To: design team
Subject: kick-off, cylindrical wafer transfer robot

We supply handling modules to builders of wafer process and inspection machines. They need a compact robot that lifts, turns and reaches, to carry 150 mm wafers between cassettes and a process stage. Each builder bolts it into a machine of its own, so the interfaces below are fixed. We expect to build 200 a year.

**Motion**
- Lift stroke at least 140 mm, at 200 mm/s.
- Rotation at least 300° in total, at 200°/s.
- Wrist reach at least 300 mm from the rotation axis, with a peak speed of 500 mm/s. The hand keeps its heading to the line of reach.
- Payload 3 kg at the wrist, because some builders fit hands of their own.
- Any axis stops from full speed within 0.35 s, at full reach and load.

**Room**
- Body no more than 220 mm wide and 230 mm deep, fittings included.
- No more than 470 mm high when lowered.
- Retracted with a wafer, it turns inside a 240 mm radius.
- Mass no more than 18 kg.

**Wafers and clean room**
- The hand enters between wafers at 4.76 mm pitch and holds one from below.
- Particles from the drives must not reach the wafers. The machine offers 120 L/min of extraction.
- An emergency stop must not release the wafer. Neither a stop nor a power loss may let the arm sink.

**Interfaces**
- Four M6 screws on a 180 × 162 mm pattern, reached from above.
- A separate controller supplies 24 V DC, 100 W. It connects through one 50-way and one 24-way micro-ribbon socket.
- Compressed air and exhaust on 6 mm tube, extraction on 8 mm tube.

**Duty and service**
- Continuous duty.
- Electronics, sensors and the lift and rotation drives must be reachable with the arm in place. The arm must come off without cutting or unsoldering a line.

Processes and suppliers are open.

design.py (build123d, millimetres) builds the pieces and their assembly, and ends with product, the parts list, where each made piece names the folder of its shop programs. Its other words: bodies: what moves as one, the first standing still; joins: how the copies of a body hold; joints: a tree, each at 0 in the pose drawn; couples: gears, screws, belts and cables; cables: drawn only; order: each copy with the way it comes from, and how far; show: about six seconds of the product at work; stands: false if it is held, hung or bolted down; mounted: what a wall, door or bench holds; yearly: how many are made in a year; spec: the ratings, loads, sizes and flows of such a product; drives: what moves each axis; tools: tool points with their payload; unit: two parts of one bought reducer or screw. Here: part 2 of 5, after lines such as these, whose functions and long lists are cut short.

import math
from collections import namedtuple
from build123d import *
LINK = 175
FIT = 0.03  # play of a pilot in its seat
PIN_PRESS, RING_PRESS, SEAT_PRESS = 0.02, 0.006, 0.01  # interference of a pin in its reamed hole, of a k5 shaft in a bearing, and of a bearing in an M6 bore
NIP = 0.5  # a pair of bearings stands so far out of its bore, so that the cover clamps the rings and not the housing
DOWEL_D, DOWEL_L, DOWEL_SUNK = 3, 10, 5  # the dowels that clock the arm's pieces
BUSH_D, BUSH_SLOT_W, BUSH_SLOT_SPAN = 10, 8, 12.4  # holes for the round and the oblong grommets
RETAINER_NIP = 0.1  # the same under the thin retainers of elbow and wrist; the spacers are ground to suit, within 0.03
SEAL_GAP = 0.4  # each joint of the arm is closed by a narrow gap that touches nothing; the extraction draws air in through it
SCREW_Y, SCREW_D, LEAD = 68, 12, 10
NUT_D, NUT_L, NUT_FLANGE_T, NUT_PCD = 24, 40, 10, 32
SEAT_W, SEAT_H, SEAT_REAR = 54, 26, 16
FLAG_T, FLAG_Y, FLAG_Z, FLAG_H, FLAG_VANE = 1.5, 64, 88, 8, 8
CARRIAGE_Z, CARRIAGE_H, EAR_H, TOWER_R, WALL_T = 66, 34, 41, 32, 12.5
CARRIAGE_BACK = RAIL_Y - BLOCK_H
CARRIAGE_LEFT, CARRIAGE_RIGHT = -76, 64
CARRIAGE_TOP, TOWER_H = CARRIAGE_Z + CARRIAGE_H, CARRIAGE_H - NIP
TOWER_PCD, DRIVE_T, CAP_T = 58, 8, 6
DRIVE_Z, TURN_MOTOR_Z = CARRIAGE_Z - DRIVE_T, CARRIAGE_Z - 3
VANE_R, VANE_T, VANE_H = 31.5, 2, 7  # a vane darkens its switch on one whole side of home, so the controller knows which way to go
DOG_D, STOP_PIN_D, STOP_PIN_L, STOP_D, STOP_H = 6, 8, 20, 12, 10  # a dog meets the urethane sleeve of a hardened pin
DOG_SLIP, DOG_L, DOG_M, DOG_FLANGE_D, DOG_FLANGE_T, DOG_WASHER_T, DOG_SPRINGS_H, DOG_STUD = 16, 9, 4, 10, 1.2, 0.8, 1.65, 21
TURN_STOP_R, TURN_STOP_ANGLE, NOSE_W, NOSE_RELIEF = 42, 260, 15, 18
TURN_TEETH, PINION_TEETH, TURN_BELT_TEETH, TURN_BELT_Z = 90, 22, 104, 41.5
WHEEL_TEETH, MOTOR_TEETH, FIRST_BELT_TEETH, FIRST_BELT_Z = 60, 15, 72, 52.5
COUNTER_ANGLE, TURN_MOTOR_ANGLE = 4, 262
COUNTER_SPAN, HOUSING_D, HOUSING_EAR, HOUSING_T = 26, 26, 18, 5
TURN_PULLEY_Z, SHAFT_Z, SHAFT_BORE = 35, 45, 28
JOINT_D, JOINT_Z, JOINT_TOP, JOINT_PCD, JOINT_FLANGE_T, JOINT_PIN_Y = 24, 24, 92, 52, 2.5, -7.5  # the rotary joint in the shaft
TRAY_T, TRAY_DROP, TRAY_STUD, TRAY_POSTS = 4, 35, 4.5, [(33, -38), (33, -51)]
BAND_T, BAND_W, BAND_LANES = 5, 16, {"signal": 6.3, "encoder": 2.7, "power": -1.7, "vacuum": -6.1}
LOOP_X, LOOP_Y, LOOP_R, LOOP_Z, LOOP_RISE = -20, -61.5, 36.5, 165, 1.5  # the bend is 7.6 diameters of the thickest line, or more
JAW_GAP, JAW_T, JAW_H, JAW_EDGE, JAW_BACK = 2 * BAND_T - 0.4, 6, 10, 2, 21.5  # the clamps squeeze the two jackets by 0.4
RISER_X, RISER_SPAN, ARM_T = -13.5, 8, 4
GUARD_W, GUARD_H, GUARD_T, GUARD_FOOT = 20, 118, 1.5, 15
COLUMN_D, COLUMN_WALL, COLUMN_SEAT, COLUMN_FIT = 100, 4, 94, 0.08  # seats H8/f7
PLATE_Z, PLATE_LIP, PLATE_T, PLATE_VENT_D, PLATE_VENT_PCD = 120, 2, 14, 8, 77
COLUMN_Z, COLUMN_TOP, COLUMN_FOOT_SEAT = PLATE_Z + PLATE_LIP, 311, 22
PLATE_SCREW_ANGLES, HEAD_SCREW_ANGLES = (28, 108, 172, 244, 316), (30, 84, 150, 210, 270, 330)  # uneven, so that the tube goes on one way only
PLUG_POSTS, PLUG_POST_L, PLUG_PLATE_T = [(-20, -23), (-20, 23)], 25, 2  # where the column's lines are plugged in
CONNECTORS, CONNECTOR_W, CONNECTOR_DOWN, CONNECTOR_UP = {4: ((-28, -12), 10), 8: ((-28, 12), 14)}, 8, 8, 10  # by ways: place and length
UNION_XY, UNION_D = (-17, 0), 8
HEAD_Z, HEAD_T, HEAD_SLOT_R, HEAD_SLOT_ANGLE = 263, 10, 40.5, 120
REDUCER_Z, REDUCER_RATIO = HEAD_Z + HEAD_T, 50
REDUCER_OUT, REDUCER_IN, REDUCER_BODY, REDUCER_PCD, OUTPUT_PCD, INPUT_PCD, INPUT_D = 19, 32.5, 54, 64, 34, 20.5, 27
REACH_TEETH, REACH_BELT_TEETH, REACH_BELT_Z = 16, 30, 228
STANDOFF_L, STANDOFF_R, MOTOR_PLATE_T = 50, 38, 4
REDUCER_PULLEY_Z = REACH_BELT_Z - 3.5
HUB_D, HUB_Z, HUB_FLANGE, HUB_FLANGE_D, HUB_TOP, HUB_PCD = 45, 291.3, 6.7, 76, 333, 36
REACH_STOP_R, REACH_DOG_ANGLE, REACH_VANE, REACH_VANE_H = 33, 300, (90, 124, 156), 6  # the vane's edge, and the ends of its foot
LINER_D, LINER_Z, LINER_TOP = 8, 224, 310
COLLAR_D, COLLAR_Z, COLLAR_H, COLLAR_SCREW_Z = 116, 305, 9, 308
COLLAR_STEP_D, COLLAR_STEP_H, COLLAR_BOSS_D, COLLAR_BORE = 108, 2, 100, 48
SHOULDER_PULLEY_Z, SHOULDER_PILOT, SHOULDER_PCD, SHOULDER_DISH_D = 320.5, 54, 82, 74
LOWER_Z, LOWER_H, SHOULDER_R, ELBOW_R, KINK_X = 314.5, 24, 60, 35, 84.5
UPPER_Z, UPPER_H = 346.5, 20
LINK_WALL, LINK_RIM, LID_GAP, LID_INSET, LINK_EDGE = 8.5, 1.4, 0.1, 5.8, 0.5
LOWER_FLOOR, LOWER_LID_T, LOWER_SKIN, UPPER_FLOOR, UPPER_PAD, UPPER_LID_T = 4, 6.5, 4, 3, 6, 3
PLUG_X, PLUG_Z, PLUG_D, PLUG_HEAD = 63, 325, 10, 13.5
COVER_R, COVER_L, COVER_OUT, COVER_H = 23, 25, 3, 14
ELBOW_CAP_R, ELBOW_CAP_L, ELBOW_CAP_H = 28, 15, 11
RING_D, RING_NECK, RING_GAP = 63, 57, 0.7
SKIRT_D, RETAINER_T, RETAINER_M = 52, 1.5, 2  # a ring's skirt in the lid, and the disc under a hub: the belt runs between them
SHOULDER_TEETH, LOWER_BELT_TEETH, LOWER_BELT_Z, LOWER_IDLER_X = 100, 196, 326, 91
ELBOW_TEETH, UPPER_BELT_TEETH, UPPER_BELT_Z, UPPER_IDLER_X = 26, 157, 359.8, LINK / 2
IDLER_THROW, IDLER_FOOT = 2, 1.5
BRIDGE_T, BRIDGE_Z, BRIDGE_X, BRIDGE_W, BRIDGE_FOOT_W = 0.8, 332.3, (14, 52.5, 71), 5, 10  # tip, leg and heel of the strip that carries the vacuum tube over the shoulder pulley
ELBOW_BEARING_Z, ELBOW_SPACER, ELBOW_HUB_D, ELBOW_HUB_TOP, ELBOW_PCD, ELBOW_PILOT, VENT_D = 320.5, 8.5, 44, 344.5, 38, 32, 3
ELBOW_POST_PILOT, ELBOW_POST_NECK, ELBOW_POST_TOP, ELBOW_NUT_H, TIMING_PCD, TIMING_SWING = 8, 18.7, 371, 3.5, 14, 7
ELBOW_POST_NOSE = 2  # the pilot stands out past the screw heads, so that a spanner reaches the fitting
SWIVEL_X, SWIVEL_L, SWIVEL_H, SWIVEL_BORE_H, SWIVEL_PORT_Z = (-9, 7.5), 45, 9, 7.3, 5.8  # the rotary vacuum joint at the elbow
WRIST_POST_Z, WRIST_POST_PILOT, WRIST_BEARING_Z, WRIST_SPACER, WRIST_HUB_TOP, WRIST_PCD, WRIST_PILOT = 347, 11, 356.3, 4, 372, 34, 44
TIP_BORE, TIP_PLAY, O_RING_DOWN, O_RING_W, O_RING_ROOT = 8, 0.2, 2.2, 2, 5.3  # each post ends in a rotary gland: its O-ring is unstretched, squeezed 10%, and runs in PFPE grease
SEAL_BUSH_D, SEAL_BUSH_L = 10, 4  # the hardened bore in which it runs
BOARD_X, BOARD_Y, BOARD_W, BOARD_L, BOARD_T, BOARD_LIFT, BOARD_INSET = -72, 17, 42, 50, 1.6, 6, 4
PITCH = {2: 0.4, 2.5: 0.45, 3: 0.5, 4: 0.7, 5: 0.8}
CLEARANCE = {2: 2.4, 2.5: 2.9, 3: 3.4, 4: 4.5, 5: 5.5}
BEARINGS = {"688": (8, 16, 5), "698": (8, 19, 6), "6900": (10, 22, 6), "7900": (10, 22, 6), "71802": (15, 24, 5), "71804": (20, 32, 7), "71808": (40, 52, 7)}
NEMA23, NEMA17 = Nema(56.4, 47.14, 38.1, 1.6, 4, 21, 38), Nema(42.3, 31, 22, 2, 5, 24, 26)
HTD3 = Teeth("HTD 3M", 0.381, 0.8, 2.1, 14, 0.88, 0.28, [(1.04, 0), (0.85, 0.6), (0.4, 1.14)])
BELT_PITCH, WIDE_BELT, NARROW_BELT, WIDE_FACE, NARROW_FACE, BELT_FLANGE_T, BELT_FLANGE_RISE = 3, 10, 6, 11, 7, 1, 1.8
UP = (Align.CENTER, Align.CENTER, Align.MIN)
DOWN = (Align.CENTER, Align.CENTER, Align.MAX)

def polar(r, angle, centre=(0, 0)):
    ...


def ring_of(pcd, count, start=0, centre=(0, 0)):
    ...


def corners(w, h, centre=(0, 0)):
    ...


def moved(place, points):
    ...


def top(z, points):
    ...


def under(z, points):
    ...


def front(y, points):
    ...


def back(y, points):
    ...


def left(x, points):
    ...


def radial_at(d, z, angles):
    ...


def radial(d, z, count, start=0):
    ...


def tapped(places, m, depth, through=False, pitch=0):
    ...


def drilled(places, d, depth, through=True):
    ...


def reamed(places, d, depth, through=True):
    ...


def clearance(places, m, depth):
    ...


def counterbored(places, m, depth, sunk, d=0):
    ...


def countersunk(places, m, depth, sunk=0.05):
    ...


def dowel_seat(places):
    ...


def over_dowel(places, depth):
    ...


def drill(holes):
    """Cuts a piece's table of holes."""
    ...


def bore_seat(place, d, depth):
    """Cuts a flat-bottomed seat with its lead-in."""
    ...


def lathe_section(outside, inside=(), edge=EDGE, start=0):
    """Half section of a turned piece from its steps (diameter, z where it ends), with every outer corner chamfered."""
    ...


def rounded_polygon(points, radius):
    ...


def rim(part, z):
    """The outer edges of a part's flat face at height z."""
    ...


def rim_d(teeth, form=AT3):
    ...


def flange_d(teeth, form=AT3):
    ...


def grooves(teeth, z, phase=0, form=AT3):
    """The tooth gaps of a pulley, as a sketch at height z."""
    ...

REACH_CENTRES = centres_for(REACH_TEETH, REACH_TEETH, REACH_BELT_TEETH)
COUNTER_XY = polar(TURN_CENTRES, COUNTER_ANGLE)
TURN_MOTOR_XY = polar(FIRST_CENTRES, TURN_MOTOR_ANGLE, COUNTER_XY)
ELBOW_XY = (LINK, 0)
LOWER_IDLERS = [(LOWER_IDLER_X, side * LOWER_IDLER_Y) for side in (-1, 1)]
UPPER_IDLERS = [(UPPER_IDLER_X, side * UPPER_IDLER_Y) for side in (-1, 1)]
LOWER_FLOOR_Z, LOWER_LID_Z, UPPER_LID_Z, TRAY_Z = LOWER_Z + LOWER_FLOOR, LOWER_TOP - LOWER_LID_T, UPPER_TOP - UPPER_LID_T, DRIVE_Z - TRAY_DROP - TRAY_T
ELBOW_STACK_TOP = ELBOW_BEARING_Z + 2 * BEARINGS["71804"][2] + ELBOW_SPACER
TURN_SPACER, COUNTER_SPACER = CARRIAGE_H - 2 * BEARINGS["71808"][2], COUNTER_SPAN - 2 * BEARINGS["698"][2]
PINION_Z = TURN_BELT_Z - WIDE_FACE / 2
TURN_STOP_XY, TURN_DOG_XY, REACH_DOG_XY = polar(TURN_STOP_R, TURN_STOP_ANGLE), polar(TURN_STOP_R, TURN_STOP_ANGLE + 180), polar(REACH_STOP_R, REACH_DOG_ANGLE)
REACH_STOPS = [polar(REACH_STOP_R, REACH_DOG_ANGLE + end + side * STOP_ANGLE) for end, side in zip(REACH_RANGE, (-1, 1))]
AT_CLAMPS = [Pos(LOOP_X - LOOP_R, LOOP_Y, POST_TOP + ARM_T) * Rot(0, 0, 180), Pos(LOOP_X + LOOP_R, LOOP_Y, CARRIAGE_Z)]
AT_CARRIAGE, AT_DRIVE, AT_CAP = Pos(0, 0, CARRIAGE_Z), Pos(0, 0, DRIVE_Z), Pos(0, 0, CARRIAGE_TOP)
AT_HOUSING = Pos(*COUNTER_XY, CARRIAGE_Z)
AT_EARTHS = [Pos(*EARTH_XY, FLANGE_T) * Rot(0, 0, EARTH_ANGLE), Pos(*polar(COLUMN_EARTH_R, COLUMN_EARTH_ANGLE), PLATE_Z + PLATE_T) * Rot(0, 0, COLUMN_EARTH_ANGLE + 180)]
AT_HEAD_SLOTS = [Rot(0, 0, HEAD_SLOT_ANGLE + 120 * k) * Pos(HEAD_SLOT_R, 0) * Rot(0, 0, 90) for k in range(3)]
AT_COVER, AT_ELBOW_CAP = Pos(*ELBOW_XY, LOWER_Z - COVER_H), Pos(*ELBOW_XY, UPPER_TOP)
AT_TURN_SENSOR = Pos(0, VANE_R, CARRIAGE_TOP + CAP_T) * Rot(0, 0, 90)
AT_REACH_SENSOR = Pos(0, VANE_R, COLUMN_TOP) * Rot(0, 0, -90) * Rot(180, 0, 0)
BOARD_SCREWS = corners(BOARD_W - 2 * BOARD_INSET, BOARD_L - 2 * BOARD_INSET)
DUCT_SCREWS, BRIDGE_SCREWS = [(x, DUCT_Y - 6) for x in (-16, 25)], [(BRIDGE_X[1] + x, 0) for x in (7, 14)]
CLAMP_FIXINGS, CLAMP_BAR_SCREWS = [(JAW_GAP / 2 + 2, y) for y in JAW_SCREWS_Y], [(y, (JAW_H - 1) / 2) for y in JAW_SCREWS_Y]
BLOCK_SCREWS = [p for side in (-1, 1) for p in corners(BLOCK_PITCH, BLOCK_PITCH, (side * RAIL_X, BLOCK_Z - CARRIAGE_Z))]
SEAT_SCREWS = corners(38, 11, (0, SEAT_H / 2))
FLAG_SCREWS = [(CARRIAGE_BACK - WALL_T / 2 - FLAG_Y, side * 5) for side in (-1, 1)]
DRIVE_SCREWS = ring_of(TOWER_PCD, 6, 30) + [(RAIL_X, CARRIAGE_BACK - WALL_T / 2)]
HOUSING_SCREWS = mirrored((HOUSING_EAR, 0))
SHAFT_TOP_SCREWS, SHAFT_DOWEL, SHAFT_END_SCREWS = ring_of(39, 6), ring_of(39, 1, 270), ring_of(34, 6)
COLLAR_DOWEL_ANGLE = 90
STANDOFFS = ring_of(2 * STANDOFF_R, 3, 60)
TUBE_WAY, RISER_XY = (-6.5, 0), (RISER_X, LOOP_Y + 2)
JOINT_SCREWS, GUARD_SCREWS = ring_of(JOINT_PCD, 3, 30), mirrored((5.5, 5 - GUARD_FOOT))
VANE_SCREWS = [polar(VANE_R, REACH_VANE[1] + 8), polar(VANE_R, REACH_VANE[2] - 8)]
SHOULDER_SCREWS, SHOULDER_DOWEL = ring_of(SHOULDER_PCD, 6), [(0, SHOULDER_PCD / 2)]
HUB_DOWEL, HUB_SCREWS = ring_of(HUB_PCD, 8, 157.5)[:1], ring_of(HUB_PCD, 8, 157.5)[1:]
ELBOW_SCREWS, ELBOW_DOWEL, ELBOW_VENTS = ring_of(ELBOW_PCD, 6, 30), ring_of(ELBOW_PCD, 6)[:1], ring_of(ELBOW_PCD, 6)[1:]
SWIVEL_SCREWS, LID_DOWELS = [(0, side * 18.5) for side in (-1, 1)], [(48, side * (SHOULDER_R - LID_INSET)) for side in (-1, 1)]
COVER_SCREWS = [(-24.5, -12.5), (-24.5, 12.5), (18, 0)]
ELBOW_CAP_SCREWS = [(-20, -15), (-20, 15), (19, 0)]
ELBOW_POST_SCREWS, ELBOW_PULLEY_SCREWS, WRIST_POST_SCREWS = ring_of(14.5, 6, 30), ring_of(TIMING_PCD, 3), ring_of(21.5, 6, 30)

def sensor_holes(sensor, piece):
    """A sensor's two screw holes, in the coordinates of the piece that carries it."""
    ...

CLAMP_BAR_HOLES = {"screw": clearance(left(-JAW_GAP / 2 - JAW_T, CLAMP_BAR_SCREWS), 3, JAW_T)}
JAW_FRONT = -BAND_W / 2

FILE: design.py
def make_clamp_bar(holes=CLAMP_BAR_HOLES):
    with BuildPart() as bar:
        with Locations((-JAW_GAP / 2, JAW_FRONT)):
            Box(JAW_T, JAW_BACK - JAW_FRONT, JAW_H, align=(Align.MAX, Align.MIN, Align.MIN))
        fillet(rim(bar, JAW_H), JAW_EDGE)
        drill(holes)
    return bar.part


def make_cable_guard():  # the flat cables roll off against it
    with BuildPart() as guard:
        with BuildSketch(Plane.YZ) as section:
            Polygon((0, 0), (-GUARD_FOOT, 0), (-GUARD_FOOT, -GUARD_T), (-GUARD_T, -GUARD_T), (-GUARD_T, -GUARD_H), (0, -GUARD_H), align=None)
            fillet(section.vertices().sort_by_distance((-GUARD_T, -GUARD_T))[0], GUARD_T)
            fillet(section.vertices().sort_by_distance((0, 0))[0], 2 * GUARD_T)
        extrude(amount=GUARD_W / 2, both=True)
        with Locations(*GUARD_SCREWS):
            Hole(CLEARANCE[3] / 2, GUARD_T)
    return guard.part


def make_junction_board():
    with BuildPart() as board:
        with BuildSketch():
            Rectangle(BOARD_W, BOARD_L)
            with Locations(*BOARD_SCREWS):
                Circle(3.2 / 2, mode=Mode.SUBTRACT)
        extrude(amount=BOARD_T)
    return board.part


# ================================================================ Carriage and rotation drive
CARRIAGE_HOLES = {
    "block": clearance(front(CARRIAGE_BACK - WALL_T, BLOCK_SCREWS), 3, WALL_T),
    "nut seat": tapped(back(CARRIAGE_BACK, SEAT_SCREWS), 4, 7.2),
    "bearing cap": tapped(top(TOWER_H, ring_of(TOWER_PCD, 6)), 3, 7),
    "stop": reamed(top(EAR_H, [TURN_STOP_XY]), STOP_PIN_D - PIN_PRESS, STOP_PIN_L - STOP_H, False),
    "drive plate": tapped(under(0, DRIVE_SCREWS), 3, 7),
    "flag": tapped(left(CARRIAGE_LEFT, [(FLAG_Y + y, FLAG_Z - CARRIAGE_Z + z) for y, z in FLAG_SCREWS]), 3, 6),
}


def make_carriage(holes=CARRIAGE_HOLES):
    with BuildPart() as carriage:
        with BuildSketch() as plan:
            Circle(TOWER_R)
            with Locations((CARRIAGE_LEFT, CARRIAGE_BACK)):
                Rectangle(CARRIAGE_RIGHT - CARRIAGE_LEFT, WALL_T, align=(Align.MIN, Align.MAX))
            SlotCenterPoint(polar(TURN_STOP_R / 2, TURN_STOP_ANGLE), TURN_STOP_XY, NOSE_W)  # the nose that carries the rotation's stop
            fillet([v for v in plan.vertices() if abs(math.hypot(v.X, v.Y) - TOWER_R) < 0.01 and abs(v.Y) > 1], 4.5)
        extrude(amount=EAR_H)
        with BuildSketch(Plane.XY.offset(TOWER_H)):
            Rectangle(2 * TOWER_R + 2, 4 * TOWER_R)
            with Locations(TURN_STOP_XY):
                Circle(NOSE_W / 2, mode=Mode.SUBTRACT)
        extrude(amount=EAR_H, mode=Mode.SUBTRACT)
        with BuildSketch():  # a cable passes under the nose
            Rectangle(2 * TOWER_R, 2 * TOWER_R, align=(Align.CENTER, Align.MAX))
            Circle(TOWER_R, mode=Mode.SUBTRACT)
        extrude(amount=NOSE_RELIEF, mode=Mode.SUBTRACT)
        bore_seat(Pos(0, 0, TOWER_H), BEARINGS["71808"][1] - SEAT_PRESS, TOWER_H)
        drill(holes)
    return carriage.part


SEAT_L = SCREW_Y - CARRIAGE_BACK + SEAT_REAR
SEAT_HOLES = {
    "nut": tapped(top(SEAT_H, ring_of(NUT_PCD, 4, 45)), 4, 8),
    "carriage": clearance(front(SEAT_REAR - SEAT_L, SEAT_SCREWS), 4, 14),
    "head": counterbored(back(SEAT_REAR, SEAT_SCREWS), 4, SEAT_L - 13, SEAT_L - 14),
}


def make_nut_seat(holes=SEAT_HOLES):
    with BuildPart() as seat:
        with BuildSketch():
            with Locations((0, SEAT_REAR)):
                Rectangle(SEAT_W, SEAT_L, align=(Align.CENTER, Align.MAX))
            Circle(NUT_D / 2 + 0.25, mode=Mode.SUBTRACT)
        extrude(amount=SEAT_H)
        drill(holes)
    return seat.part


MOTOR_SEAT = TURN_MOTOR_Z - DRIVE_Z
DRIVE_HOLES = {
    "carriage": counterbored(under(0, DRIVE_SCREWS), 3, DRIVE_T, 3.3),
    "motor": tapped(top(MOTOR_SEAT, corners(NEMA23.holes, NEMA23.holes, TURN_MOTOR_XY)), 4, MOTOR_SEAT, True),
    "housing": tapped(top(DRIVE_T, moved(AT_HOUSING, HOUSING_SCREWS)), 4, DRIVE_T, True),
    "tray": tapped(top(MOTOR_SEAT, TRAY_POSTS), 3, MOTOR_SEAT, True),
    "clamp": clearance(top(DRIVE_T, moved(AT_CLAMPS[1], CLAMP_FIXINGS)), 3, DRIVE_T),
}


def make_drive_plate(holes=DRIVE_HOLES):
    (x, y), half, notch = TURN_MOTOR_XY, NEMA23.side / 2, LOOP_Y + BAND_W / 2 + 1
    with BuildPart() as plate:
        with BuildSketch():
            add(rounded_polygon([(-35, -16), (-16, -35), (RISER_X - 7, -54), (RISER_X - 7, y - half), (RISER_X + 8, y - half), (RISER_X + 8, notch), (x - half, notch), (x - half, y - half), (x + half, y - half),
                                 (x + half + 3, 12), (x + half + 3, CARRIAGE_BACK - 1), (-22, CARRIAGE_BACK - 1), (-35, 18)], 5.5))
            Circle(BEARINGS["71808"][1] / 2 - 1.75, mode=Mode.SUBTRACT)
            with Locations(COUNTER_XY):
                Circle(BEARINGS["698"][1] / 2 - 2, mode=Mode.SUBTRACT)
            with Locations(RISER_XY):  # the rotation's three leads come up here, 9 clear of its belt
                SlotCenterToCenter(RISER_SPAN, BUSH_SLOT_W, 90, mode=Mode.SUBTRACT)
            with Locations(TURN_MOTOR_XY):  # the motor slides along its belt
                SlotOverall(NEMA23.pilot + 1.4, NEMA23.pilot + 0.2, TURN_MOTOR_ANGLE, mode=Mode.SUBTRACT)
        extrude(amount=DRIVE_T)
        with BuildSketch(Plane.XY.offset(MOTOR_SEAT)), Locations((x - half - 0.6, y + half + 1.2)):  # the motor's seat is sunk, so that the dog passes over the motor
            RectangleRounded(2 * NEMA23.side, 2 * NEMA23.side, 5.5, align=(Align.MIN, Align.MAX))
        extrude(amount=DRIVE_T, mode=Mode.SUBTRACT)
        drill(holes)
    return plate.part


CAP_HOLES = {
    "carriage": clearance(top(CAP_T, ring_of(TOWER_PCD, 6)), 3, CAP_T),
    "sensor": tapped(sensor_holes(AT_TURN_SENSOR, AT_CAP), 3, CAP_T, True),
}


def make_bearing_cap(holes=CAP_HOLES):
    with BuildPart() as cap:
        with BuildSketch() as plan:
            Circle(TOWER_R + 0.5)
            with Locations((-2, VANE_R)):
                RectangleRounded(20, 20, 3)
            fillet([v for v in plan.vertices() if abs(math.hypot(v.X, v.Y) - TOWER_R - 0.5) < 0.01 and abs(v.Y) > 1], 5.5)
            Circle(BEARINGS["71808"][1] / 2 - 1.75, mode=Mode.SUBTRACT)
        extrude(amount=CAP_T)
        drill(holes)
    return cap.part


FLAG_ROOT_L, FLAG_ROOT_H = 12, 18
FLAG_L = FLAG_Y - CARRIAGE_BACK + WALL_T


def make_lift_flag():
    with BuildPart() as flag:
        with BuildSketch() as section:
            Polygon((-FLAG_T, -FLAG_L), (0, -FLAG_L), (0, -FLAG_T / 2), (FLAG_VANE, -FLAG_T / 2), (FLAG_VANE, FLAG_T / 2), (-FLAG_T, FLAG_T / 2), align=None)
            fillet(section.vertices().sort_by_distance((0, -FLAG_T / 2))[0], FLAG_T)
            fillet(section.vertices().sort_by_distance((-FLAG_T, FLAG_T / 2))[0], 2 * FLAG_T)
        extrude(amount=FLAG_H / 2, both=True)
        with BuildSketch(Plane.YZ):
            with Locations((FLAG_ROOT_L / 2 - FLAG_L, 0)):
                RectangleRounded(FLAG_ROOT_L, FLAG_ROOT_H, 2)
        extrude(amount=-FLAG_T)
        with Locations(*left(-FLAG_T, FLAG_SCREWS)):
            Hole(CLEARANCE[3] / 2, FLAG_T)
    return flag.part


HOUSING_LIP = 2
HOUSING_HOLES = {"screw": drilled(top(HOUSING_T, HOUSING_SCREWS), 5.2, HOUSING_T)}  # wide, to tension the belt


def make_countershaft_housing(holes=HOUSING_HOLES):
    seat = BEARINGS["698"][1]
    with BuildPart() as housing:
        with BuildSketch():
            RectangleRounded(2 * HOUSING_EAR + 12, HOUSING_D + 1, 6)
        extrude(amount=HOUSING_T)
        Cylinder(HOUSING_D / 2, COUNTER_SPAN + HOUSING_LIP, align=UP)
        bore_seat(Rot(180, 0, 0), seat, COUNTER_SPAN)
        Hole(seat / 2 - 2)
        drill(holes)
    return housing.part


COUNTER_Z = PINION_Z + NIP
COUNTER_L = CARRIAGE_Z + COUNTER_SPAN - NIP - COUNTER_Z
COUNTER_HOLES = {"head end": tapped(top(COUNTER_L, [(0, 0)]), 5, 10), "foot end": tapped(under(0, [(0, 0)]), 5, 10)}


def make_countershaft(holes=COUNTER_HOLES):  # a screw at each end clamps pulley, inner rings and spacer together; it carries no torque
    bore = BEARINGS["698"][0]
    with BuildPart() as shaft:
        revolve(lathe_section([(bore - FIT, CARRIAGE_Z - COUNTER_Z), (bore + RING_PRESS, COUNTER_L)], edge=0.3), Axis.Z)
        drill(holes)
    return shaft.part


PINION_FACE, WHEEL_SEAT, CLUSTER_H = WIDE_FACE + 0.5, FIRST_BELT_Z - NARROW_FACE / 2 - PINION_Z, CARRIAGE_Z - PINION_Z


def make_countershaft_pulley(toothed=True):  # pinion and wheel in one piece, with the flange that lies between their belts
    bore = BEARINGS["698"][0]
    with BuildPart() as pulley:
        revolve(lathe_section([(rim_d(PINION_TEETH), PINION_FACE), (flange_d(PINION_TEETH), WHEEL_SEAT - BELT_FLANGE_T), (flange_d(WHEEL_TEETH), WHEEL_SEAT),
                               (rim_d(WHEEL_TEETH), WHEEL_SEAT + NARROW_FACE), (bore + 5, CLUSTER_H - 1), (bore + 3, CLUSTER_H)], [(bore, CLUSTER_H)], 0.3), Axis.Z)
        if toothed:
            extrude(grooves(PINION_TEETH, 0), PINION_FACE, mode=Mode.SUBTRACT)
            extrude(grooves(WHEEL_TEETH, WHEEL_SEAT), NARROW_FACE, mode=Mode.SUBTRACT)
    return pulley.part


PINION_FLANGE_T = 2


def make_pinion_flange():
    with BuildPart() as flange:
        Cylinder(flange_d(PINION_TEETH) / 2, PINION_FLANGE_T, align=UP)
        Hole(CLEARANCE[5] / 2)
    return flange.part


def make_spacer(bearing, length, outer, stock=0):
    """One of the two sleeves between a pair of bearings. Ground together to one length, they pass on the preload that is ground into a matched pair."""
    bore, outside, _ = BEARINGS[bearing]
    wall = 1.25 if bore < 20 else 1.75
    big, small = (outside - 0.1, outside - 2 * wall) if outer else (bore + 2 * wall, bore + 0.1)
    with BuildPart() as spacer:
        revolve(lathe_section([(big, length + stock)], [(small, length + stock)], 0.2, -stock), Axis.Z)
    return spacer.part


def make_countershaft_spacer():
    return make_spacer("698", COUNTER_SPACER, True)


def make_countershaft_inner_spacer():
    return make_spacer("698", COUNTER_SPACER, False)


def make_rotation_outer_spacer(stock=0):
    return make_spacer("71808", TURN_SPACER, True, stock)


def make_rotation_inner_spacer(stock=0):
    return make_spacer("71808", TURN_SPACER, False, stock)


SHAFT_L, SHAFT_PILOT = PLATE_Z - SHAFT_Z + 2, 47
SHAFT_HOLES = {"plate": tapped(top(SHAFT_L, SHAFT_TOP_SCREWS), 4, 10), "dowel": dowel_seat(top(SHAFT_L, SHAFT_DOWEL)), "pulley": tapped(under(0, SHAFT_END_SCREWS), 3, 8)}


def make_rotation_shaft(holes=SHAFT_HOLES):
    bore, seat = BEARINGS["71808"][0], CARRIAGE_TOP - SHAFT_Z
    with BuildPart() as shaft:
        revolve(lathe_section([(bore, seat), (bore + 3.5, seat + 2), (SHAFT_PILOT - FIT, SHAFT_L)], [(SHAFT_BORE, SHAFT_L)]), Axis.Z)
        drill(holes)
    return shaft.part


TURN_PULLEY_H, TURN_PULLEY_WEB, TURN_PULLEY_RIM = CARRIAGE_Z - TURN_PULLEY_Z, SHAFT_Z - TURN_PULLEY_Z - NIP, BELT_FLANGE_T + WIDE_FACE
TURN_PULLEY_DISH, TURN_PULLEY_DISH_D = 4, 68
TURN_PULLEY_HOLES = {
    "shaft": counterbored(under(TURN_PULLEY_DISH, SHAFT_END_SCREWS), 3, TURN_PULLEY_WEB - TURN_PULLEY_DISH, 3.2),
    "rotary joint": tapped(under(TURN_PULLEY_DISH, JOINT_SCREWS), 3, TURN_PULLEY_RIM - TURN_PULLEY_DISH, True),
}


def make_rotation_pulley(holes=TURN_PULLEY_HOLES, toothed=True):
    bore = BEARINGS["71808"][0]
    with BuildPart() as pulley:
        revolve(lathe_section([(flange_d(TURN_TEETH), BELT_FLANGE_T), (rim_d(TURN_TEETH), TURN_PULLEY_RIM), (bore + 7, TURN_PULLEY_H - 2), (bore + 3.5, TURN_PULLEY_H)],
                              [(TURN_PULLEY_DISH_D, TURN_PULLEY_DISH), (JOINT_D + 0.05, TURN_PULLEY_WEB), (bore + FIT, TURN_PULLEY_H)], 0.3), Axis.Z)
        if toothed:
            extrude(grooves(TURN_TEETH, BELT_FLANGE_T), WIDE_FACE, mode=Mode.SUBTRACT)
        drill(holes)
    return pulley.part


TIE_SLOTS = [(x, -31) for x in (-7, 3.5, 15.5, 27)]
TRAY_HOLES = {"standoff": countersunk(under(0, TRAY_POSTS), 3, TRAY_T)}


def make_cable_tray(holes=TRAY_HOLES):  # the lines to the rotary joint are tied to it, and it keeps the joint's head from turning
    with BuildPart() as tray:
        with BuildSketch():
            add(rounded_polygon([(-13, -44), (22, -44), (27, -57), (39, -57), (39, -30), (10, 3), (-13, 3)], 4))
            with Locations((0, JOINT_PIN_Y)):
                Circle(BUSH_D / 2, mode=Mode.SUBTRACT)
            with Locations(*TIE_SLOTS):
                SlotOverall(7, 4, 90, mode=Mode.SUBTRACT)
        extrude(amount=TRAY_T)
        drill(holes)
    return tray.part


# ================================================================ Column and reach drive
PLATE_SCREW_Z, HEAD_SCREW_Z = PLATE_Z + 8, HEAD_Z + HEAD_T / 2
PLATE_HOLES = {
    "shaft": counterbored(top(PLATE_T, SHAFT_TOP_SCREWS), 4, PLATE_T - 2, 4.5),
    "dowel": over_dowel(top(PLATE_T, SHAFT_DOWEL), PLATE_T - 2),
    "plug plate": tapped(top(PLATE_T, PLUG_POSTS), 3, 7),
    "vent": drilled(top(PLATE_T, ring_of(PLATE_VENT_PCD, 5, 64)[1:]), PLATE_VENT_D, PLATE_T),
    "earth": tapped(top(PLATE_T, moved(AT_EARTHS[1], [(0, 0)])), 4, 7),
    "tube": tapped(radial_at(COLUMN_SEAT, PLATE_SCREW_Z - PLATE_Z, PLATE_SCREW_ANGLES), 3, 8),
}


def make_rotating_plate(holes=PLATE_HOLES, halved=True):
    with BuildPart() as plate:
        revolve(lathe_section([(2 * VANE_R + VANE_T, 0), (COLUMN_D, PLATE_LIP), (COLUMN_SEAT - COLUMN_FIT, PLATE_T)],
                              [(2 * VANE_R - VANE_T, 0), (SHAFT_PILOT, 2), (SHAFT_BORE, PLATE_T)], start=-VANE_H), Axis.Z)
        if halved:  # what is left of the ring is the vane
            Box(COLUMN_D, COLUMN_D, VANE_H, align=(Align.MIN, Align.CENTER, Align.MAX), mode=Mode.SUBTRACT)
        with BuildSketch():  # the dog slips along this slot
            SlotArc(Edge.make_circle(TURN_STOP_R, start_angle=TURN_STOP_ANGLE - 180 - DOG_SLIP, end_angle=TURN_STOP_ANGLE - 180 + DOG_SLIP), CLEARANCE[DOG_M])
        extrude(amount=PLATE_T, mode=Mode.SUBTRACT)
        drill(holes)
    return plate.part


DOG_THREAD = (PLATE_T, DOG_STUD)


def make_rotation_dog():
    with BuildPart() as dog:
        revolve(lathe_section([(DOG_D, -DOG_FLANGE_T), (DOG_FLANGE_D, 0), (DOG_M, DOG_STUD)], edge=0.3, start=-DOG_L), Axis.Z)
    return dog.part


def make_plug_plate():
    with BuildPart() as plate:
        with BuildSketch():
            add(rounded_polygon([(-36, -20), (-22, -28), (-15, -28), (-15, -11), (-10.5, -6), (-10.5, 6), (-15, 11), (-15, 28), (-22, 28), (-36, 22)], 3))
            for xy, length in CONNECTORS.values():
                with Locations(xy):
                    RectangleRounded(CONNECTOR_W + 0.3, length + 0.3, 0.3, mode=Mode.SUBTRACT)
            with Locations(UNION_XY):
                Circle(UNION_D / 2 + 0.15, mode=Mode.SUBTRACT)
            with Locations(*PLUG_POSTS):
                Circle(CLEARANCE[3] / 2, mode=Mode.SUBTRACT)
        extrude(amount=PLUG_PLATE_T)
    return plate.part


COLUMN_L, COLUMN_BORE = COLUMN_TOP - COLUMN_Z, COLUMN_D - 2 * COLUMN_WALL
COLUMN_HOLES = {
    "plate and head": countersunk(radial_at(COLUMN_D, PLATE_SCREW_Z - COLUMN_Z, PLATE_SCREW_ANGLES) + radial_at(COLUMN_D, HEAD_SCREW_Z - COLUMN_Z, HEAD_SCREW_ANGLES), 3, 3.5, 0.15),
    "collar": tapped(radial(COLUMN_D, COLLAR_SCREW_Z - COLUMN_Z, 3, -90), 3, 3.2, True),
}
NOTCH_W, NOTCH_DEPTH = DOWEL_D + FIT, 5  # for the collar's dowel


def make_column_tube(holes=COLUMN_HOLES):
    with BuildPart() as tube:
        revolve(lathe_section([(COLUMN_D, COLUMN_L)], [(COLUMN_SEAT, COLUMN_FOOT_SEAT), (COLUMN_BORE, HEAD_Z - COLUMN_Z), (COLUMN_SEAT, COLUMN_L)], 0.3), Axis.Z)
        with Locations((0, 0, COLUMN_L)), PolarLocations(COLUMN_D / 2, 1, COLLAR_DOWEL_ANGLE):
            Box(4 * COLUMN_WALL, NOTCH_W, NOTCH_DEPTH, align=DOWN, mode=Mode.SUBTRACT)
        drill(holes)
    return tube.part


HEAD_HOLES = {
    "reducer": tapped(top(HEAD_T, ring_of(REDUCER_PCD, 8, 22.5)), 3, HEAD_T, True),
    "standoff": tapped(top(HEAD_T, STANDOFFS), 5, HEAD_T, True),
    "tube": tapped(radial_at(COLUMN_SEAT, HEAD_T / 2, HEAD_SCREW_ANGLES), 3, 8),
}


def make_column_head(holes=HEAD_HOLES, slotted=True):
    with BuildPart() as head:
        revolve(lathe_section([(COLUMN_SEAT - COLUMN_FIT, HEAD_T)], [(REDUCER_BODY + FIT, HEAD_T)], 0.3), Axis.Z)
        if slotted:  # for the air from the arm; the reach sensor's lead passes through the first with its plug on
            with BuildSketch(), Locations(*AT_HEAD_SLOTS):
                SlotCenterToCenter(BUSH_SLOT_SPAN, BUSH_SLOT_W)
            extrude(amount=HEAD_T, mode=Mode.SUBTRACT)
        drill(holes)
    return head.part


REACH_MOTOR_SCREWS = corners(NEMA17.holes, NEMA17.holes, (REACH_CENTRES, 0))
MOTOR_PLATE_HOLES = {
    "standoff": drilled(under(0, STANDOFFS), 6, MOTOR_PLATE_T),  # wide, to tension the belt
    "motor": clearance(top(MOTOR_PLATE_T, REACH_MOTOR_SCREWS), 3, MOTOR_PLATE_T),
    "tube": drilled(top(MOTOR_PLATE_T, [TUBE_WAY]), BUSH_D, MOTOR_PLATE_T),
}

def make_reach_motor_plate(holes=MOTOR_PLATE_HOLES):
    with BuildPart() as plate:
        with BuildSketch():
            add(rounded_polygon([(-44.5, -5.5), (19, -43), (41, -20), (41, 20), (19, 43), (-44.5, 5.5)], 6))
            with Locations((REACH_CENTRES, 0)):
                Circle(NEMA17.pilot / 2 + 0.1, mode=Mode.SUBTRACT)
        extrude(amount=MOTOR_PLATE_T)
        drill(holes)
    return plate.part


REDUCER_PULLEY_SEAT, REDUCER_PULLEY_WEB = REDUCER_Z - REDUCER_IN - REDUCER_PULLEY_Z, 4
REDUCER_PULLEY_HOLES = {"reducer": clearance(top(REDUCER_PULLEY_SEAT, ring_of(INPUT_PCD, 6)), 3, REDUCER_PULLEY_WEB)}


def make_reducer_pulley(holes=REDUCER_PULLEY_HOLES, toothed=True):
    with BuildPart() as pulley:
        revolve(lathe_section([(rim_d(REACH_TEETH, HTD3), REDUCER_PULLEY_SEAT - REDUCER_PULLEY_WEB), (INPUT_D + 4, REDUCER_PULLEY_SEAT + 2)],
                              [(LINER_D + 1, REDUCER_PULLEY_SEAT), (INPUT_D + FIT, REDUCER_PULLEY_SEAT + 2)], 0.3), Axis.Z)
        if toothed:
            extrude(grooves(REACH_TEETH, 0, form=HTD3), NARROW_FACE + 1, mode=Mode.SUBTRACT)
        drill(holes)
    return pulley.part


def make_tube_liner():  # keeps the vacuum tube off the spinning input shaft
    length = LINER_TOP - LINER_Z
    with BuildPart() as liner:
        revolve(lathe_section([(LINER_D, length)], [(LINER_D - 2, length)], 0.2), Axis.Z)
    return liner.part


HUB_H, HUB_SEAT, TUBE_SLOT_W = HUB_TOP - HUB_Z, REDUCER_Z + REDUCER_OUT - HUB_Z, 6
HUB_HOLES = {
    "reducer": counterbored(top(HUB_H, ring_of(OUTPUT_PCD, 8)), 3, HUB_H - HUB_SEAT, HUB_H - HUB_SEAT - 26),
    "lid": tapped(top(HUB_H, HUB_SCREWS), 3, 9),
    "dowel": dowel_seat(top(HUB_H, HUB_DOWEL)),
    "dog": reamed(under(0, [REACH_DOG_XY]), DOG_D - PIN_PRESS, HUB_FLANGE),
    "vane": tapped(under(0, VANE_SCREWS), 3, HUB_FLANGE, True),
}


def make_shoulder_hub(holes=HUB_HOLES, slotted=True):
    with BuildPart() as hub:
        revolve(lathe_section([(HUB_FLANGE_D, HUB_FLANGE), (HUB_D - FIT, HUB_H)],
                              [(HUB_D + FIT, HUB_SEAT), (20, HUB_SEAT + 3), (LINER_D + 0.05, LINER_TOP - HUB_Z), (18, HUB_H)]), Axis.Z)
        if slotted:  # the tube bridge rests here
            with Locations((0, 0, HUB_H)):
                Box(HUB_D, TUBE_SLOT_W, HUB_TOP - BRIDGE_Z, align=(Align.MIN, Align.CENTER, Align.MAX), mode=Mode.SUBTRACT)
        drill(holes)
    return hub.part


VANE_FOOT_W = 11
VANE_HOLES = {"screw": countersunk(top(REACH_VANE_H, VANE_SCREWS), 3, REACH_VANE_H)}


def make_reach_vane(holes=VANE_HOLES):
    edge, heel, end = REACH_VANE
    with BuildPart() as vane:
        with BuildSketch() as plan:
            for width, start in ((VANE_T, edge), (VANE_FOOT_W, heel)):
                with BuildLine():
                    arcs = [CenterArc((0, 0), VANE_R + side * width / 2, start, end - start) for side in (-1, 1)]
                    for at in (0, 1):
                        Line(arcs[0] @ at, arcs[1] @ at)
                make_face()
            fillet(plan.vertices().sort_by_distance(polar(VANE_R, heel))[:2], 2.6)
        extrude(amount=REACH_VANE_H)
        drill(holes)
    return vane.part


COLLAR_SEAT, COLLAR_BOSS = COLUMN_TOP - COLLAR_Z, SHOULDER_PULLEY_Z - COLLAR_Z
AT_COLLAR = Pos(0, 0, COLLAR_Z)
COLLAR_HOLES = {
    "pulley": tapped(under(COLLAR_SEAT, SHOULDER_SCREWS), 3, COLLAR_BOSS - COLLAR_SEAT, True),
    "dowel": reamed(under(COLLAR_SEAT, SHOULDER_DOWEL), DOWEL_D - PIN_PRESS, COLLAR_BOSS - COLLAR_SEAT),
    "sensor": tapped(sensor_holes(AT_REACH_SENSOR, AT_COLLAR), 3, 6.5),
    "stop": reamed(under(COLLAR_SEAT, REACH_STOPS), STOP_PIN_D - PIN_PRESS, COLLAR_BOSS - COLLAR_SEAT),
    "tube": clearance(radial(COLLAR_D, COLLAR_SCREW_Z - COLLAR_Z, 3, -90), 3, (COLLAR_D - COLUMN_D) / 2 + 0.1),
    "tube dowel": reamed(radial(COLLAR_D, COLLAR_SCREW_Z - COLLAR_Z, 1, COLLAR_DOWEL_ANGLE), DOWEL_D - PIN_PRESS, (COLLAR_D - COLUMN_D) / 2 + 0.1),  # it clocks the collar and bears 85 N m
}


def make_column_collar(holes=COLLAR_HOLES):  # its steps and those of the link's floor form the shoulder's labyrinth, and its top is the belt's flange
    with BuildPart() as collar:
        revolve(lathe_section([(COLLAR_D, COLLAR_H), (COLLAR_STEP_D, COLLAR_H + COLLAR_STEP_H), (COLLAR_BOSS_D, COLLAR_BOSS), (SHOULDER_PILOT - FIT, COLLAR_BOSS + 2)],
                              [(COLUMN_D + 0.05, COLLAR_SEAT), (COLLAR_BORE, COLLAR_BOSS + 2)]), Axis.Z)
        drill(holes)
    return collar.part


SHOULDER_PULLEY_HOLES = {"collar": counterbored(top(WIDE_FACE, SHOULDER_SCREWS), 3, WIDE_FACE, 3.5), "dowel": over_dowel(top(WIDE_FACE, SHOULDER_DOWEL), WIDE_FACE)}


def make_shoulder_pulley(holes=SHOULDER_PULLEY_HOLES, toothed=True):
    with BuildPart() as pulley:
        revolve(lathe_section([(rim_d(SHOULDER_TEETH), WIDE_FACE)], [(SHOULDER_PILOT, 4), (SHOULDER_DISH_D, WIDE_FACE)], 0.3), Axis.Z)
        if toothed:
            extrude(grooves(SHOULDER_TEETH, 0), WIDE_FACE, mode=Mode.SUBTRACT)
        drill(holes)
    return pulley.part


# ================================================================ Lower link and elbow
TAPER = math.atan2(SHOULDER_R, LINK - KINK_X) - math.asin(ELBOW_R / math.hypot(SHOULDER_R, LINK - KINK_X))


def lower_outline(inset=0, z=0):
    big, small, kink = SHOULDER_R - inset, ELBOW_R - inset, KINK_X - inset * math.tan(TAPER / 2)
    x, y = LINK + small * math.sin(TAPER), small * math.cos(TAPER)
    with BuildSketch(Plane.XY.offset(z)) as outline:
        with BuildLine():
            ThreePointArc((0, big), (-big, 0), (0, -big))
            Polyline((0, -big), (kink, -big), (x, -y))
            ThreePointArc((x, -y), (LINK + small, 0), (x, y))
            Polyline((x, y), (kink, big), (0, big))
        make_face()
        fillet([v for v in outline.vertices() if abs(v.X - kink) < 0.01], 8)
    return outline.sketch


def lower_lid_screws():
    """Round the lid, at one distance from the link's side: those over the collar, which go in from above, and those from below."""
    big, small = SHOULDER_R - LID_INSET, ELBOW_R - LID_INSET
    half = [(32, big), (78, big), (128, (small + (LINK - 128) * math.sin(TAPER)) / math.cos(TAPER)), polar(small, 90 - math.degrees(TAPER), ELBOW_XY)]
    return [polar(big, side * angle) for side in (-1, 1) for angle in (105, 155)], half + [polar(small, 0, ELBOW_XY)] + [(x, -y) for x, y in half]


def eccentric(idlers):
    return [(x + IDLER_THROW, y) for x, y in idlers]


LID_SCREWS_ABOVE, LID_SCREWS_BELOW = lower_lid_screws()
LOWER_WALL_H, TUBE_DIP_X = LOWER_H - LOWER_LID_T, LINK - 34
LOWER_HOLES = {
    "lid, at the shoulder": tapped(top(LOWER_WALL_H, LID_SCREWS_ABOVE), 3, 8),
    "lid": counterbored(under(0, LID_SCREWS_BELOW), 3, LOWER_WALL_H, 3.3),
    "dowel": dowel_seat(top(LOWER_WALL_H, LID_DOWELS)),
    "idler": countersunk(under(0, eccentric(LOWER_IDLERS)), 3, LOWER_FLOOR),
    "post": clearance(under(0, moved(Pos(*ELBOW_XY), ELBOW_POST_SCREWS)), 3, LOWER_FLOOR),
    "post pilot": reamed(top(LOWER_FLOOR, [ELBOW_XY]), ELBOW_POST_PILOT, LOWER_FLOOR),
    "bridge": tapped(top(LOWER_FLOOR, BRIDGE_SCREWS), 3, LOWER_FLOOR, True),
    "cover": tapped(under(0, moved(AT_COVER, COVER_SCREWS)), 2.5, LOWER_FLOOR, True),
    "belt access": reamed(front(-SHOULDER_R, [(PLUG_X, PLUG_Z - LOWER_Z)]), PLUG_D, LINK_WALL),
}


def make_lower_link(holes=LOWER_HOLES):  # open at the top, so that the belt is laid in full view
    with BuildPart() as link:
        extrude(lower_outline(), LOWER_H)
        chamfer([*rim(link, 0), *rim(link, LOWER_H)], LINK_EDGE)
        extrude(lower_outline(LINK_RIM, LOWER_WALL_H), LOWER_LID_T, mode=Mode.SUBTRACT)  # rebate for the lid
        extrude(lower_outline(LINK_WALL, LOWER_FLOOR), LOWER_H, mode=Mode.SUBTRACT)
        for d, height in ((COLLAR_STEP_D, COLLAR_STEP_H), (COLLAR_BOSS_D, LOWER_FLOOR)):
            Cylinder(d / 2 + SEAL_GAP, height, align=UP, mode=Mode.SUBTRACT)
        with BuildSketch(), Locations((TUBE_DIP_X, 0)):  # the vacuum tube dips into the cover
            SlotOverall(18, 8)
        extrude(amount=LOWER_FLOOR, mode=Mode.SUBTRACT)
        drill(holes)
    return link.part


HUB_RECESS, TUBE_GROOVE_L, TUBE_GROOVE_DEPTH = HUB_TOP - LOWER_LID_Z, 64, 5.3
LOWER_LID_HOLES = {
    "hub": counterbored(top(LOWER_LID_T, HUB_SCREWS), 3, LOWER_LID_T - HUB_RECESS, 3.2),
    "hub dowel": over_dowel(top(LOWER_LID_T, HUB_DOWEL), LOWER_LID_T - HUB_RECESS),
    "link, at the shoulder": counterbored(top(LOWER_LID_T, LID_SCREWS_ABOVE), 3, LOWER_LID_T, 3.2),
    "link": tapped(top(LOWER_LID_T, LID_SCREWS_BELOW), 3, LOWER_LID_T, True),
    "link dowel": over_dowel(top(LOWER_LID_T, LID_DOWELS), LOWER_LID_T),
}


def make_lower_lid(holes=LOWER_LID_HOLES):  # it carries the link on the shoulder hub
    with BuildPart() as lid:
        with BuildSketch():
            add(lower_outline(LINK_RIM + LID_GAP))
            with Locations(ELBOW_XY):
                Circle(SKIRT_D / 2 + SEAL_GAP, mode=Mode.SUBTRACT)
            with Locations(*LOWER_IDLERS):  # plugged holes, to tension the belt
                Circle(PLUG_D / 2, mode=Mode.SUBTRACT)
        extrude(amount=LOWER_LID_T)
        extrude(rounded_polygon([(52, -46), (86, -46), (140, -31), (140, 31), (86, 46), (52, 46)], 8), LOWER_LID_T - LOWER_SKIN, mode=Mode.SUBTRACT)
        bore_seat(*under(0, [(0, 0)]), HUB_D, HUB_RECESS)
        with BuildSketch(), Locations((TUBE_GROOVE_L / 2, 0)):  # way for the vacuum tube over the shoulder pulley
            SlotCenterToCenter(TUBE_GROOVE_L, TUBE_SLOT_W)
        extrude(amount=TUBE_GROOVE_DEPTH, mode=Mode.SUBTRACT)
        drill(holes)
    return lid.part


BRIDGE_H, BRIDGE_STEP = BRIDGE_Z + BRIDGE_T - LOWER_FLOOR_Z, 9


def make_tube_bridge():  # it rests on the shoulder hub and is screwed to the link's floor, so the tube never meets the pulley under it
    tip, leg, heel = BRIDGE_X
    with BuildPart() as bridge:
        with BuildSketch(Plane.XZ) as section:
            Polygon((tip, BRIDGE_H), (tip, BRIDGE_H - BRIDGE_T), (leg, BRIDGE_H - BRIDGE_T), (leg, 0), (heel, 0), (heel, BRIDGE_T), (leg + BRIDGE_T, BRIDGE_T), (leg + BRIDGE_T, BRIDGE_H), align=None)
            for corner, radii in (((leg, BRIDGE_H - BRIDGE_T), 1), ((leg + BRIDGE_T, BRIDGE_T), 1), ((leg, 0), 2), ((leg + BRIDGE_T, BRIDGE_H), 2)):
                fillet(section.vertices().sort_by_distance(corner)[0], radii * BRIDGE_T)
        extrude(amount=BRIDGE_FOOT_W / 2, both=True)
        with Locations(*[(0, side * (BRIDGE_W + BRIDGE_FOOT_W) / 2, BRIDGE_STEP) for side in (-1, 1)]):  # the tongue fits the lid's groove
            Box(2 * heel, BRIDGE_FOOT_W, BRIDGE_H, align=UP, mode=Mode.SUBTRACT)
        with Locations(*top(BRIDGE_T, BRIDGE_SCREWS)):
            Hole(CLEARANCE[3] / 2, BRIDGE_T)
    return bridge.part


def tube_room(length, radius, z):
    """The hollow of an elbow cover: round over the post, with a channel toward the link."""
    with BuildSketch(Plane.XY.offset(z)) as room:
        Circle(radius)
        with Locations((-length / 2, 0)):
            SlotCenterToCenter(length, 14)
    return room.sketch


COVER_EDGE, COVER_SKIN = 2, 1.5
COVER_HOLES = {"screw": counterbored(under(0, COVER_SCREWS), 2.5, COVER_H, 5.7)}


def make_elbow_cover(holes=COVER_HOLES):
    with BuildPart() as cover:
        with BuildSketch():
            with Locations(((COVER_OUT - COVER_L) / 2, 0)):
                SlotCenterToCenter(COVER_L + COVER_OUT, 2 * COVER_R)
        extrude(amount=COVER_H)
        fillet(rim(cover, 0), COVER_EDGE)
        extrude(tube_room(COVER_L + 12, 13, COVER_SKIN), COVER_H, mode=Mode.SUBTRACT)
        drill(holes)
    return cover.part


def o_ring_groove(tip):
    with Locations((0, 0, tip - O_RING_DOWN)):
        Cylinder(TIP_BORE, O_RING_W, mode=Mode.SUBTRACT)
        Cylinder(O_RING_ROOT / 2, O_RING_W)


def make_seal_bush(stock=0):
    with BuildPart() as bush:
        revolve(lathe_section([(SEAL_BUSH_D + PIN_PRESS + 2 * stock, SEAL_BUSH_L)], [(TIP_BORE - 2 * stock, SEAL_BUSH_L)], 0.3), Axis.Z)
    return bush.part


ELBOW_PULLEY_Z, ELBOW_PULLEY_SKIRT = UPPER_BELT_Z - NARROW_FACE / 2 - BELT_FLANGE_T, 5
ELBOW_POST_H, ELBOW_NUT_M = ELBOW_POST_TOP - LOWER_Z, BEARINGS["71804"][0]  # M20 x 1
ELBOW_THREAD = (ELBOW_STACK_TOP - NIP - LOWER_Z, ELBOW_STACK_TOP + ELBOW_NUT_H + NIP - LOWER_Z)
ELBOW_POST_HOLES = {
    "link": tapped(under(LOWER_FLOOR, ELBOW_POST_SCREWS), 3, 7),
    "pulley": tapped(top(ELBOW_PULLEY_Z - LOWER_Z, ELBOW_PULLEY_SCREWS), 2.5, 8),
    "vacuum bore from above": drilled(top(ELBOW_POST_H, [(0, 0)]), 3.5, 26.5, False),
    "vacuum bore from below": drilled(under(-ELBOW_POST_NOSE, [(0, 0)]), 5 - PITCH[5], 33, False),
    "fitting": tapped(under(-ELBOW_POST_NOSE, [(0, 0)]), 5, 4),
}


def make_elbow_post(holes=ELBOW_POST_HOLES):
    with BuildPart() as post:
        revolve(lathe_section([(ELBOW_POST_PILOT - FIT, LOWER_FLOOR), (ELBOW_NUT_M + 3.5, ELBOW_BEARING_Z - LOWER_Z), (ELBOW_NUT_M, ELBOW_THREAD[1]),
                               (ELBOW_POST_NECK - FIT, ELBOW_PULLEY_Z - LOWER_Z), (TIP_BORE - TIP_PLAY, ELBOW_POST_H)], edge=0.3, start=-ELBOW_POST_NOSE), Axis.Z)
        o_ring_groove(ELBOW_POST_H)
        drill(holes)
    return post.part


def make_retainer(bearing, holes, vents=()):
    """The disc under a hub: it clamps the outer rings against the hub's shoulder, and is the belt's lower flange. It springs by the nip and then seats on the hub, well short of yielding. Its screws are locked, and take 0.1 N m."""
    with BuildPart() as retainer:
        with BuildSketch():
            Circle(SKIRT_D / 2)
            Circle(shoulder_bore(bearing) / 2, mode=Mode.SUBTRACT)
            for vent in vents:
                with Locations(vent):
                    Circle(VENT_D / 2, mode=Mode.SUBTRACT)
        extrude(amount=RETAINER_T)
        drill(holes)
    return retainer.part


def shoulder_bore(bearing):
    """The opening of a face that bears on an outer ring."""
    bore, outside, _ = BEARINGS[bearing]
    return outside - (2.5 if bore < 20 else 3.5)


ELBOW_RETAINER_HOLES = {"screw": countersunk(under(0, ELBOW_SCREWS), RETAINER_M, RETAINER_T)}


def make_elbow_retainer(holes=ELBOW_RETAINER_HOLES):
    return make_retainer("71804", holes, ELBOW_VENTS)


ELBOW_HUB_Z = ELBOW_BEARING_Z + RETAINER_NIP
ELBOW_HUB_H, ELBOW_HUB_FACE = ELBOW_HUB_TOP - ELBOW_HUB_Z, WIDE_FACE - RETAINER_NIP
ELBOW_HUB_HOLES = {
    "link": tapped(top(ELBOW_HUB_H, ELBOW_SCREWS), 3, 9),
    "dowel": dowel_seat(top(ELBOW_HUB_H, ELBOW_DOWEL)),
    "vent": drilled(top(ELBOW_HUB_H, ELBOW_VENTS), VENT_D, ELBOW_HUB_H),  # they join the upper link's belt room to the extraction
    "retainer": tapped(under(0, ELBOW_SCREWS), RETAINER_M, 5.5),
}


def make_elbow_hub(holes=ELBOW_HUB_HOLES, toothed=True):  # pulley and bearing housing in one
    with BuildPart() as hub:
        revolve(lathe_section([(rim_d(SHOULDER_TEETH // 2), ELBOW_HUB_FACE), (ELBOW_HUB_D - FIT, ELBOW_HUB_H)],
                              [(BEARINGS["71804"][1] - SEAT_PRESS, ELBOW_STACK_TOP - ELBOW_HUB_Z), (shoulder_bore("71804"), ELBOW_HUB_H)], 0.3), Axis.Z)
        if toothed:
            extrude(grooves(SHOULDER_TEETH // 2, 0), ELBOW_HUB_FACE, mode=Mode.SUBTRACT)
        drill(holes)
    return hub.part


ELBOW_RING_H, ELBOW_RING_SEAT = UPPER_Z - LOWER_LID_Z, ELBOW_HUB_TOP - LOWER_LID_Z
ELBOW_RING_HOLES = {"screw, dowel and vent": clearance(top(ELBOW_RING_H, ELBOW_SCREWS + ELBOW_DOWEL + ELBOW_VENTS), 3, ELBOW_RING_H - ELBOW_RING_SEAT)}


def make_elbow_ring(holes=ELBOW_RING_HOLES):
    with BuildPart() as ring:
        revolve(lathe_section([(SKIRT_D, LOWER_LID_T + RING_GAP), (RING_D, ELBOW_RING_H - 1), (RING_NECK, ELBOW_RING_H), (ELBOW_PILOT - FIT, ELBOW_RING_H + 3)],
                              [(ELBOW_HUB_D, ELBOW_RING_SEAT), (shoulder_bore("71804"), ELBOW_RING_H + 3)], 0.3), Axis.Z)
        drill(holes)
    return ring.part


def make_elbow_outer_spacer(stock=0):
    return make_spacer("71804", ELBOW_SPACER, True, stock)


def make_elbow_inner_spacer(stock=0):
    return make_spacer("71804", ELBOW_SPACER, False, stock)


ELBOW_PULLEY_H, TIMING_SLOT_W, TIP_WAY = BELT_FLANGE_T + NARROW_FACE, 3, TIP_BORE + 0.5
ELBOW_PHASE = 180 / ELBOW_TEETH  # the belt has an odd number of teeth


def make_elbow_pulley(milled=True):
    with BuildPart() as pulley:
        revolve(lathe_section([(ELBOW_POST_NECK + 5, 0), (flange_d(ELBOW_TEETH), BELT_FLANGE_T), (rim_d(ELBOW_TEETH), ELBOW_PULLEY_H)],
                              [(ELBOW_POST_NECK, 0), (TIP_WAY, ELBOW_PULLEY_H)], 0.3, -ELBOW_PULLEY_SKIRT), Axis.Z)
        if milled:
            extrude(grooves(ELBOW_TEETH, BELT_FLANGE_T, ELBOW_PHASE), NARROW_FACE, mode=Mode.SUBTRACT)
            with BuildSketch(), PolarLocations(TIMING_PCD / 2, len(ELBOW_PULLEY_SCREWS)):  # it turns by a whole tooth on its screws, to set the blade's heading
                SlotCenterToCenter(TIMING_PCD * math.tan(math.radians(TIMING_SWING)), TIMING_SLOT_W, 90)
            extrude(amount=ELBOW_PULLEY_H, mode=Mode.SUBTRACT)
    return pulley.part


def make_belt_flange():  # keeps the upper belt off the lid
    with BuildPart() as flange:
        with BuildSketch():
            Circle(flange_d(ELBOW_TEETH) / 2)
            Circle(TIP_WAY / 2, mode=Mode.SUBTRACT)
            with Locations(*ELBOW_PULLEY_SCREWS):
                Circle(CLEARANCE[2.5] / 2, mode=Mode.SUBTRACT)
        extrude(amount=BELT_FLANGE_T)
    return flange.part


IDLER_H = IDLER_FOOT + 2 * BEARINGS["6900"][2]
IDLER_SLOT_W, IDLER_SLOT_DEPTH = 1.5, 1.5
IDLER_HOLES = {"eccentric": tapped(top(IDLER_H, [(IDLER_THROW, 0)]), 3, IDLER_H, True)}


def make_idler_pin(holes=IDLER_HOLES, slotted=True):
    bore = BEARINGS["6900"][0]
    with BuildPart() as pin:
        revolve(lathe_section([(bore + 2.5, IDLER_FOOT), (bore + RING_PRESS, IDLER_H)], edge=0.3), Axis.Z)
        if slotted:  # a screwdriver turns it to tension the belt
            with Locations((0, 0, IDLER_H)):
                Box(2 * bore, IDLER_SLOT_W, IDLER_SLOT_DEPTH, align=DOWN, mode=Mode.SUBTRACT)
        drill(holes)
    return pin.part


# ================================================================ Upper link and wrist
def upper_outline(inset=0, z=0):
    with BuildSketch(Plane.XY.offset(z)) as outline:
        with Locations((LINK / 2, 0)):
            SlotCenterToCenter(LINK, 2 * (ELBOW_R - inset))
    return outline.sketch


UPPER_LID_SCREWS = [(LINK - 52 * k, side * (ELBOW_R - LID_INSET)) for k in range(4) for side in (-1, 1)] + [(LINK + ELBOW_R - LID_INSET, 0)]
UPPER_HOLES = {
    "lid": tapped(top(UPPER_H - UPPER_LID_T, UPPER_LID_SCREWS), 3, 6),
    "hub": clearance(top(UPPER_PAD, moved(Pos(*ELBOW_XY), ELBOW_SCREWS)), 3, UPPER_PAD),
    "dowel": over_dowel(top(UPPER_PAD, moved(Pos(*ELBOW_XY), ELBOW_DOWEL)), UPPER_PAD),
    "vent": drilled(top(UPPER_PAD, moved(Pos(*ELBOW_XY), ELBOW_VENTS)), VENT_D, UPPER_PAD),
    "idler": countersunk(under(0, eccentric(UPPER_IDLERS)), 3, UPPER_FLOOR),
    "post": countersunk(under(0, WRIST_POST_SCREWS), 3, UPPER_FLOOR),
    "post pilot": reamed(under(0, [(0, 0)]), WRIST_POST_PILOT, UPPER_FLOOR),
}


def make_upper_link(holes=UPPER_HOLES):
    with BuildPart() as link:
        extrude(upper_outline(), UPPER_H)
        chamfer([*rim(link, 0), *rim(link, UPPER_H)], LINK_EDGE)
        extrude(upper_outline(LINK_RIM, UPPER_H), -UPPER_LID_T, mode=Mode.SUBTRACT)  # rebate for the lid
        extrude(upper_outline(LINK_WALL, UPPER_PAD), UPPER_H, mode=Mode.SUBTRACT)
        extrude(upper_outline(LINK_WALL, UPPER_FLOOR) & Pos(0, 0, UPPER_FLOOR) * rounded_polygon(corners(2 * 140, 2 * (ELBOW_R - LINK_WALL)), 6), UPPER_H, mode=Mode.SUBTRACT)
        with Locations(*top(UPPER_FLOOR, eccentric(UPPER_IDLERS))):  # room for the idlers to swing
            Cylinder(BEARINGS["6900"][1] / 2 + IDLER_THROW + 0.5, UPPER_H, align=UP, mode=Mode.SUBTRACT)
        bore_seat(*under(0, [ELBOW_XY]), ELBOW_PILOT, UPPER_PAD)
        drill(holes)
    return link.part


UPPER_LID_HOLES = {
    "link": countersunk(top(UPPER_LID_T, UPPER_LID_SCREWS), 3, UPPER_LID_T),
    "cap and swivel": tapped(top(UPPER_LID_T, moved(AT_ELBOW_CAP, ELBOW_CAP_SCREWS + SWIVEL_SCREWS)), 2.5, UPPER_LID_T, True),
}


def make_upper_lid(holes=UPPER_LID_HOLES):
    with BuildPart() as lid:
        with BuildSketch():
            add(upper_outline(LINK_RIM + LID_GAP))
            Circle(SKIRT_D / 2 + SEAL_GAP, mode=Mode.SUBTRACT)
            with Locations(ELBOW_XY):
                add(tube_room(ELBOW_CAP_L + 12, 15, 0), mode=Mode.SUBTRACT)
            with Locations(*UPPER_IDLERS):  # plugged holes, to tension the belt
                Circle(PLUG_D / 2, mode=Mode.SUBTRACT)
        extrude(amount=UPPER_LID_T)
        drill(holes)
    return lid.part


AT_SWIVEL_PORT = left(SWIVEL_X[0], [(0, SWIVEL_PORT_Z)])
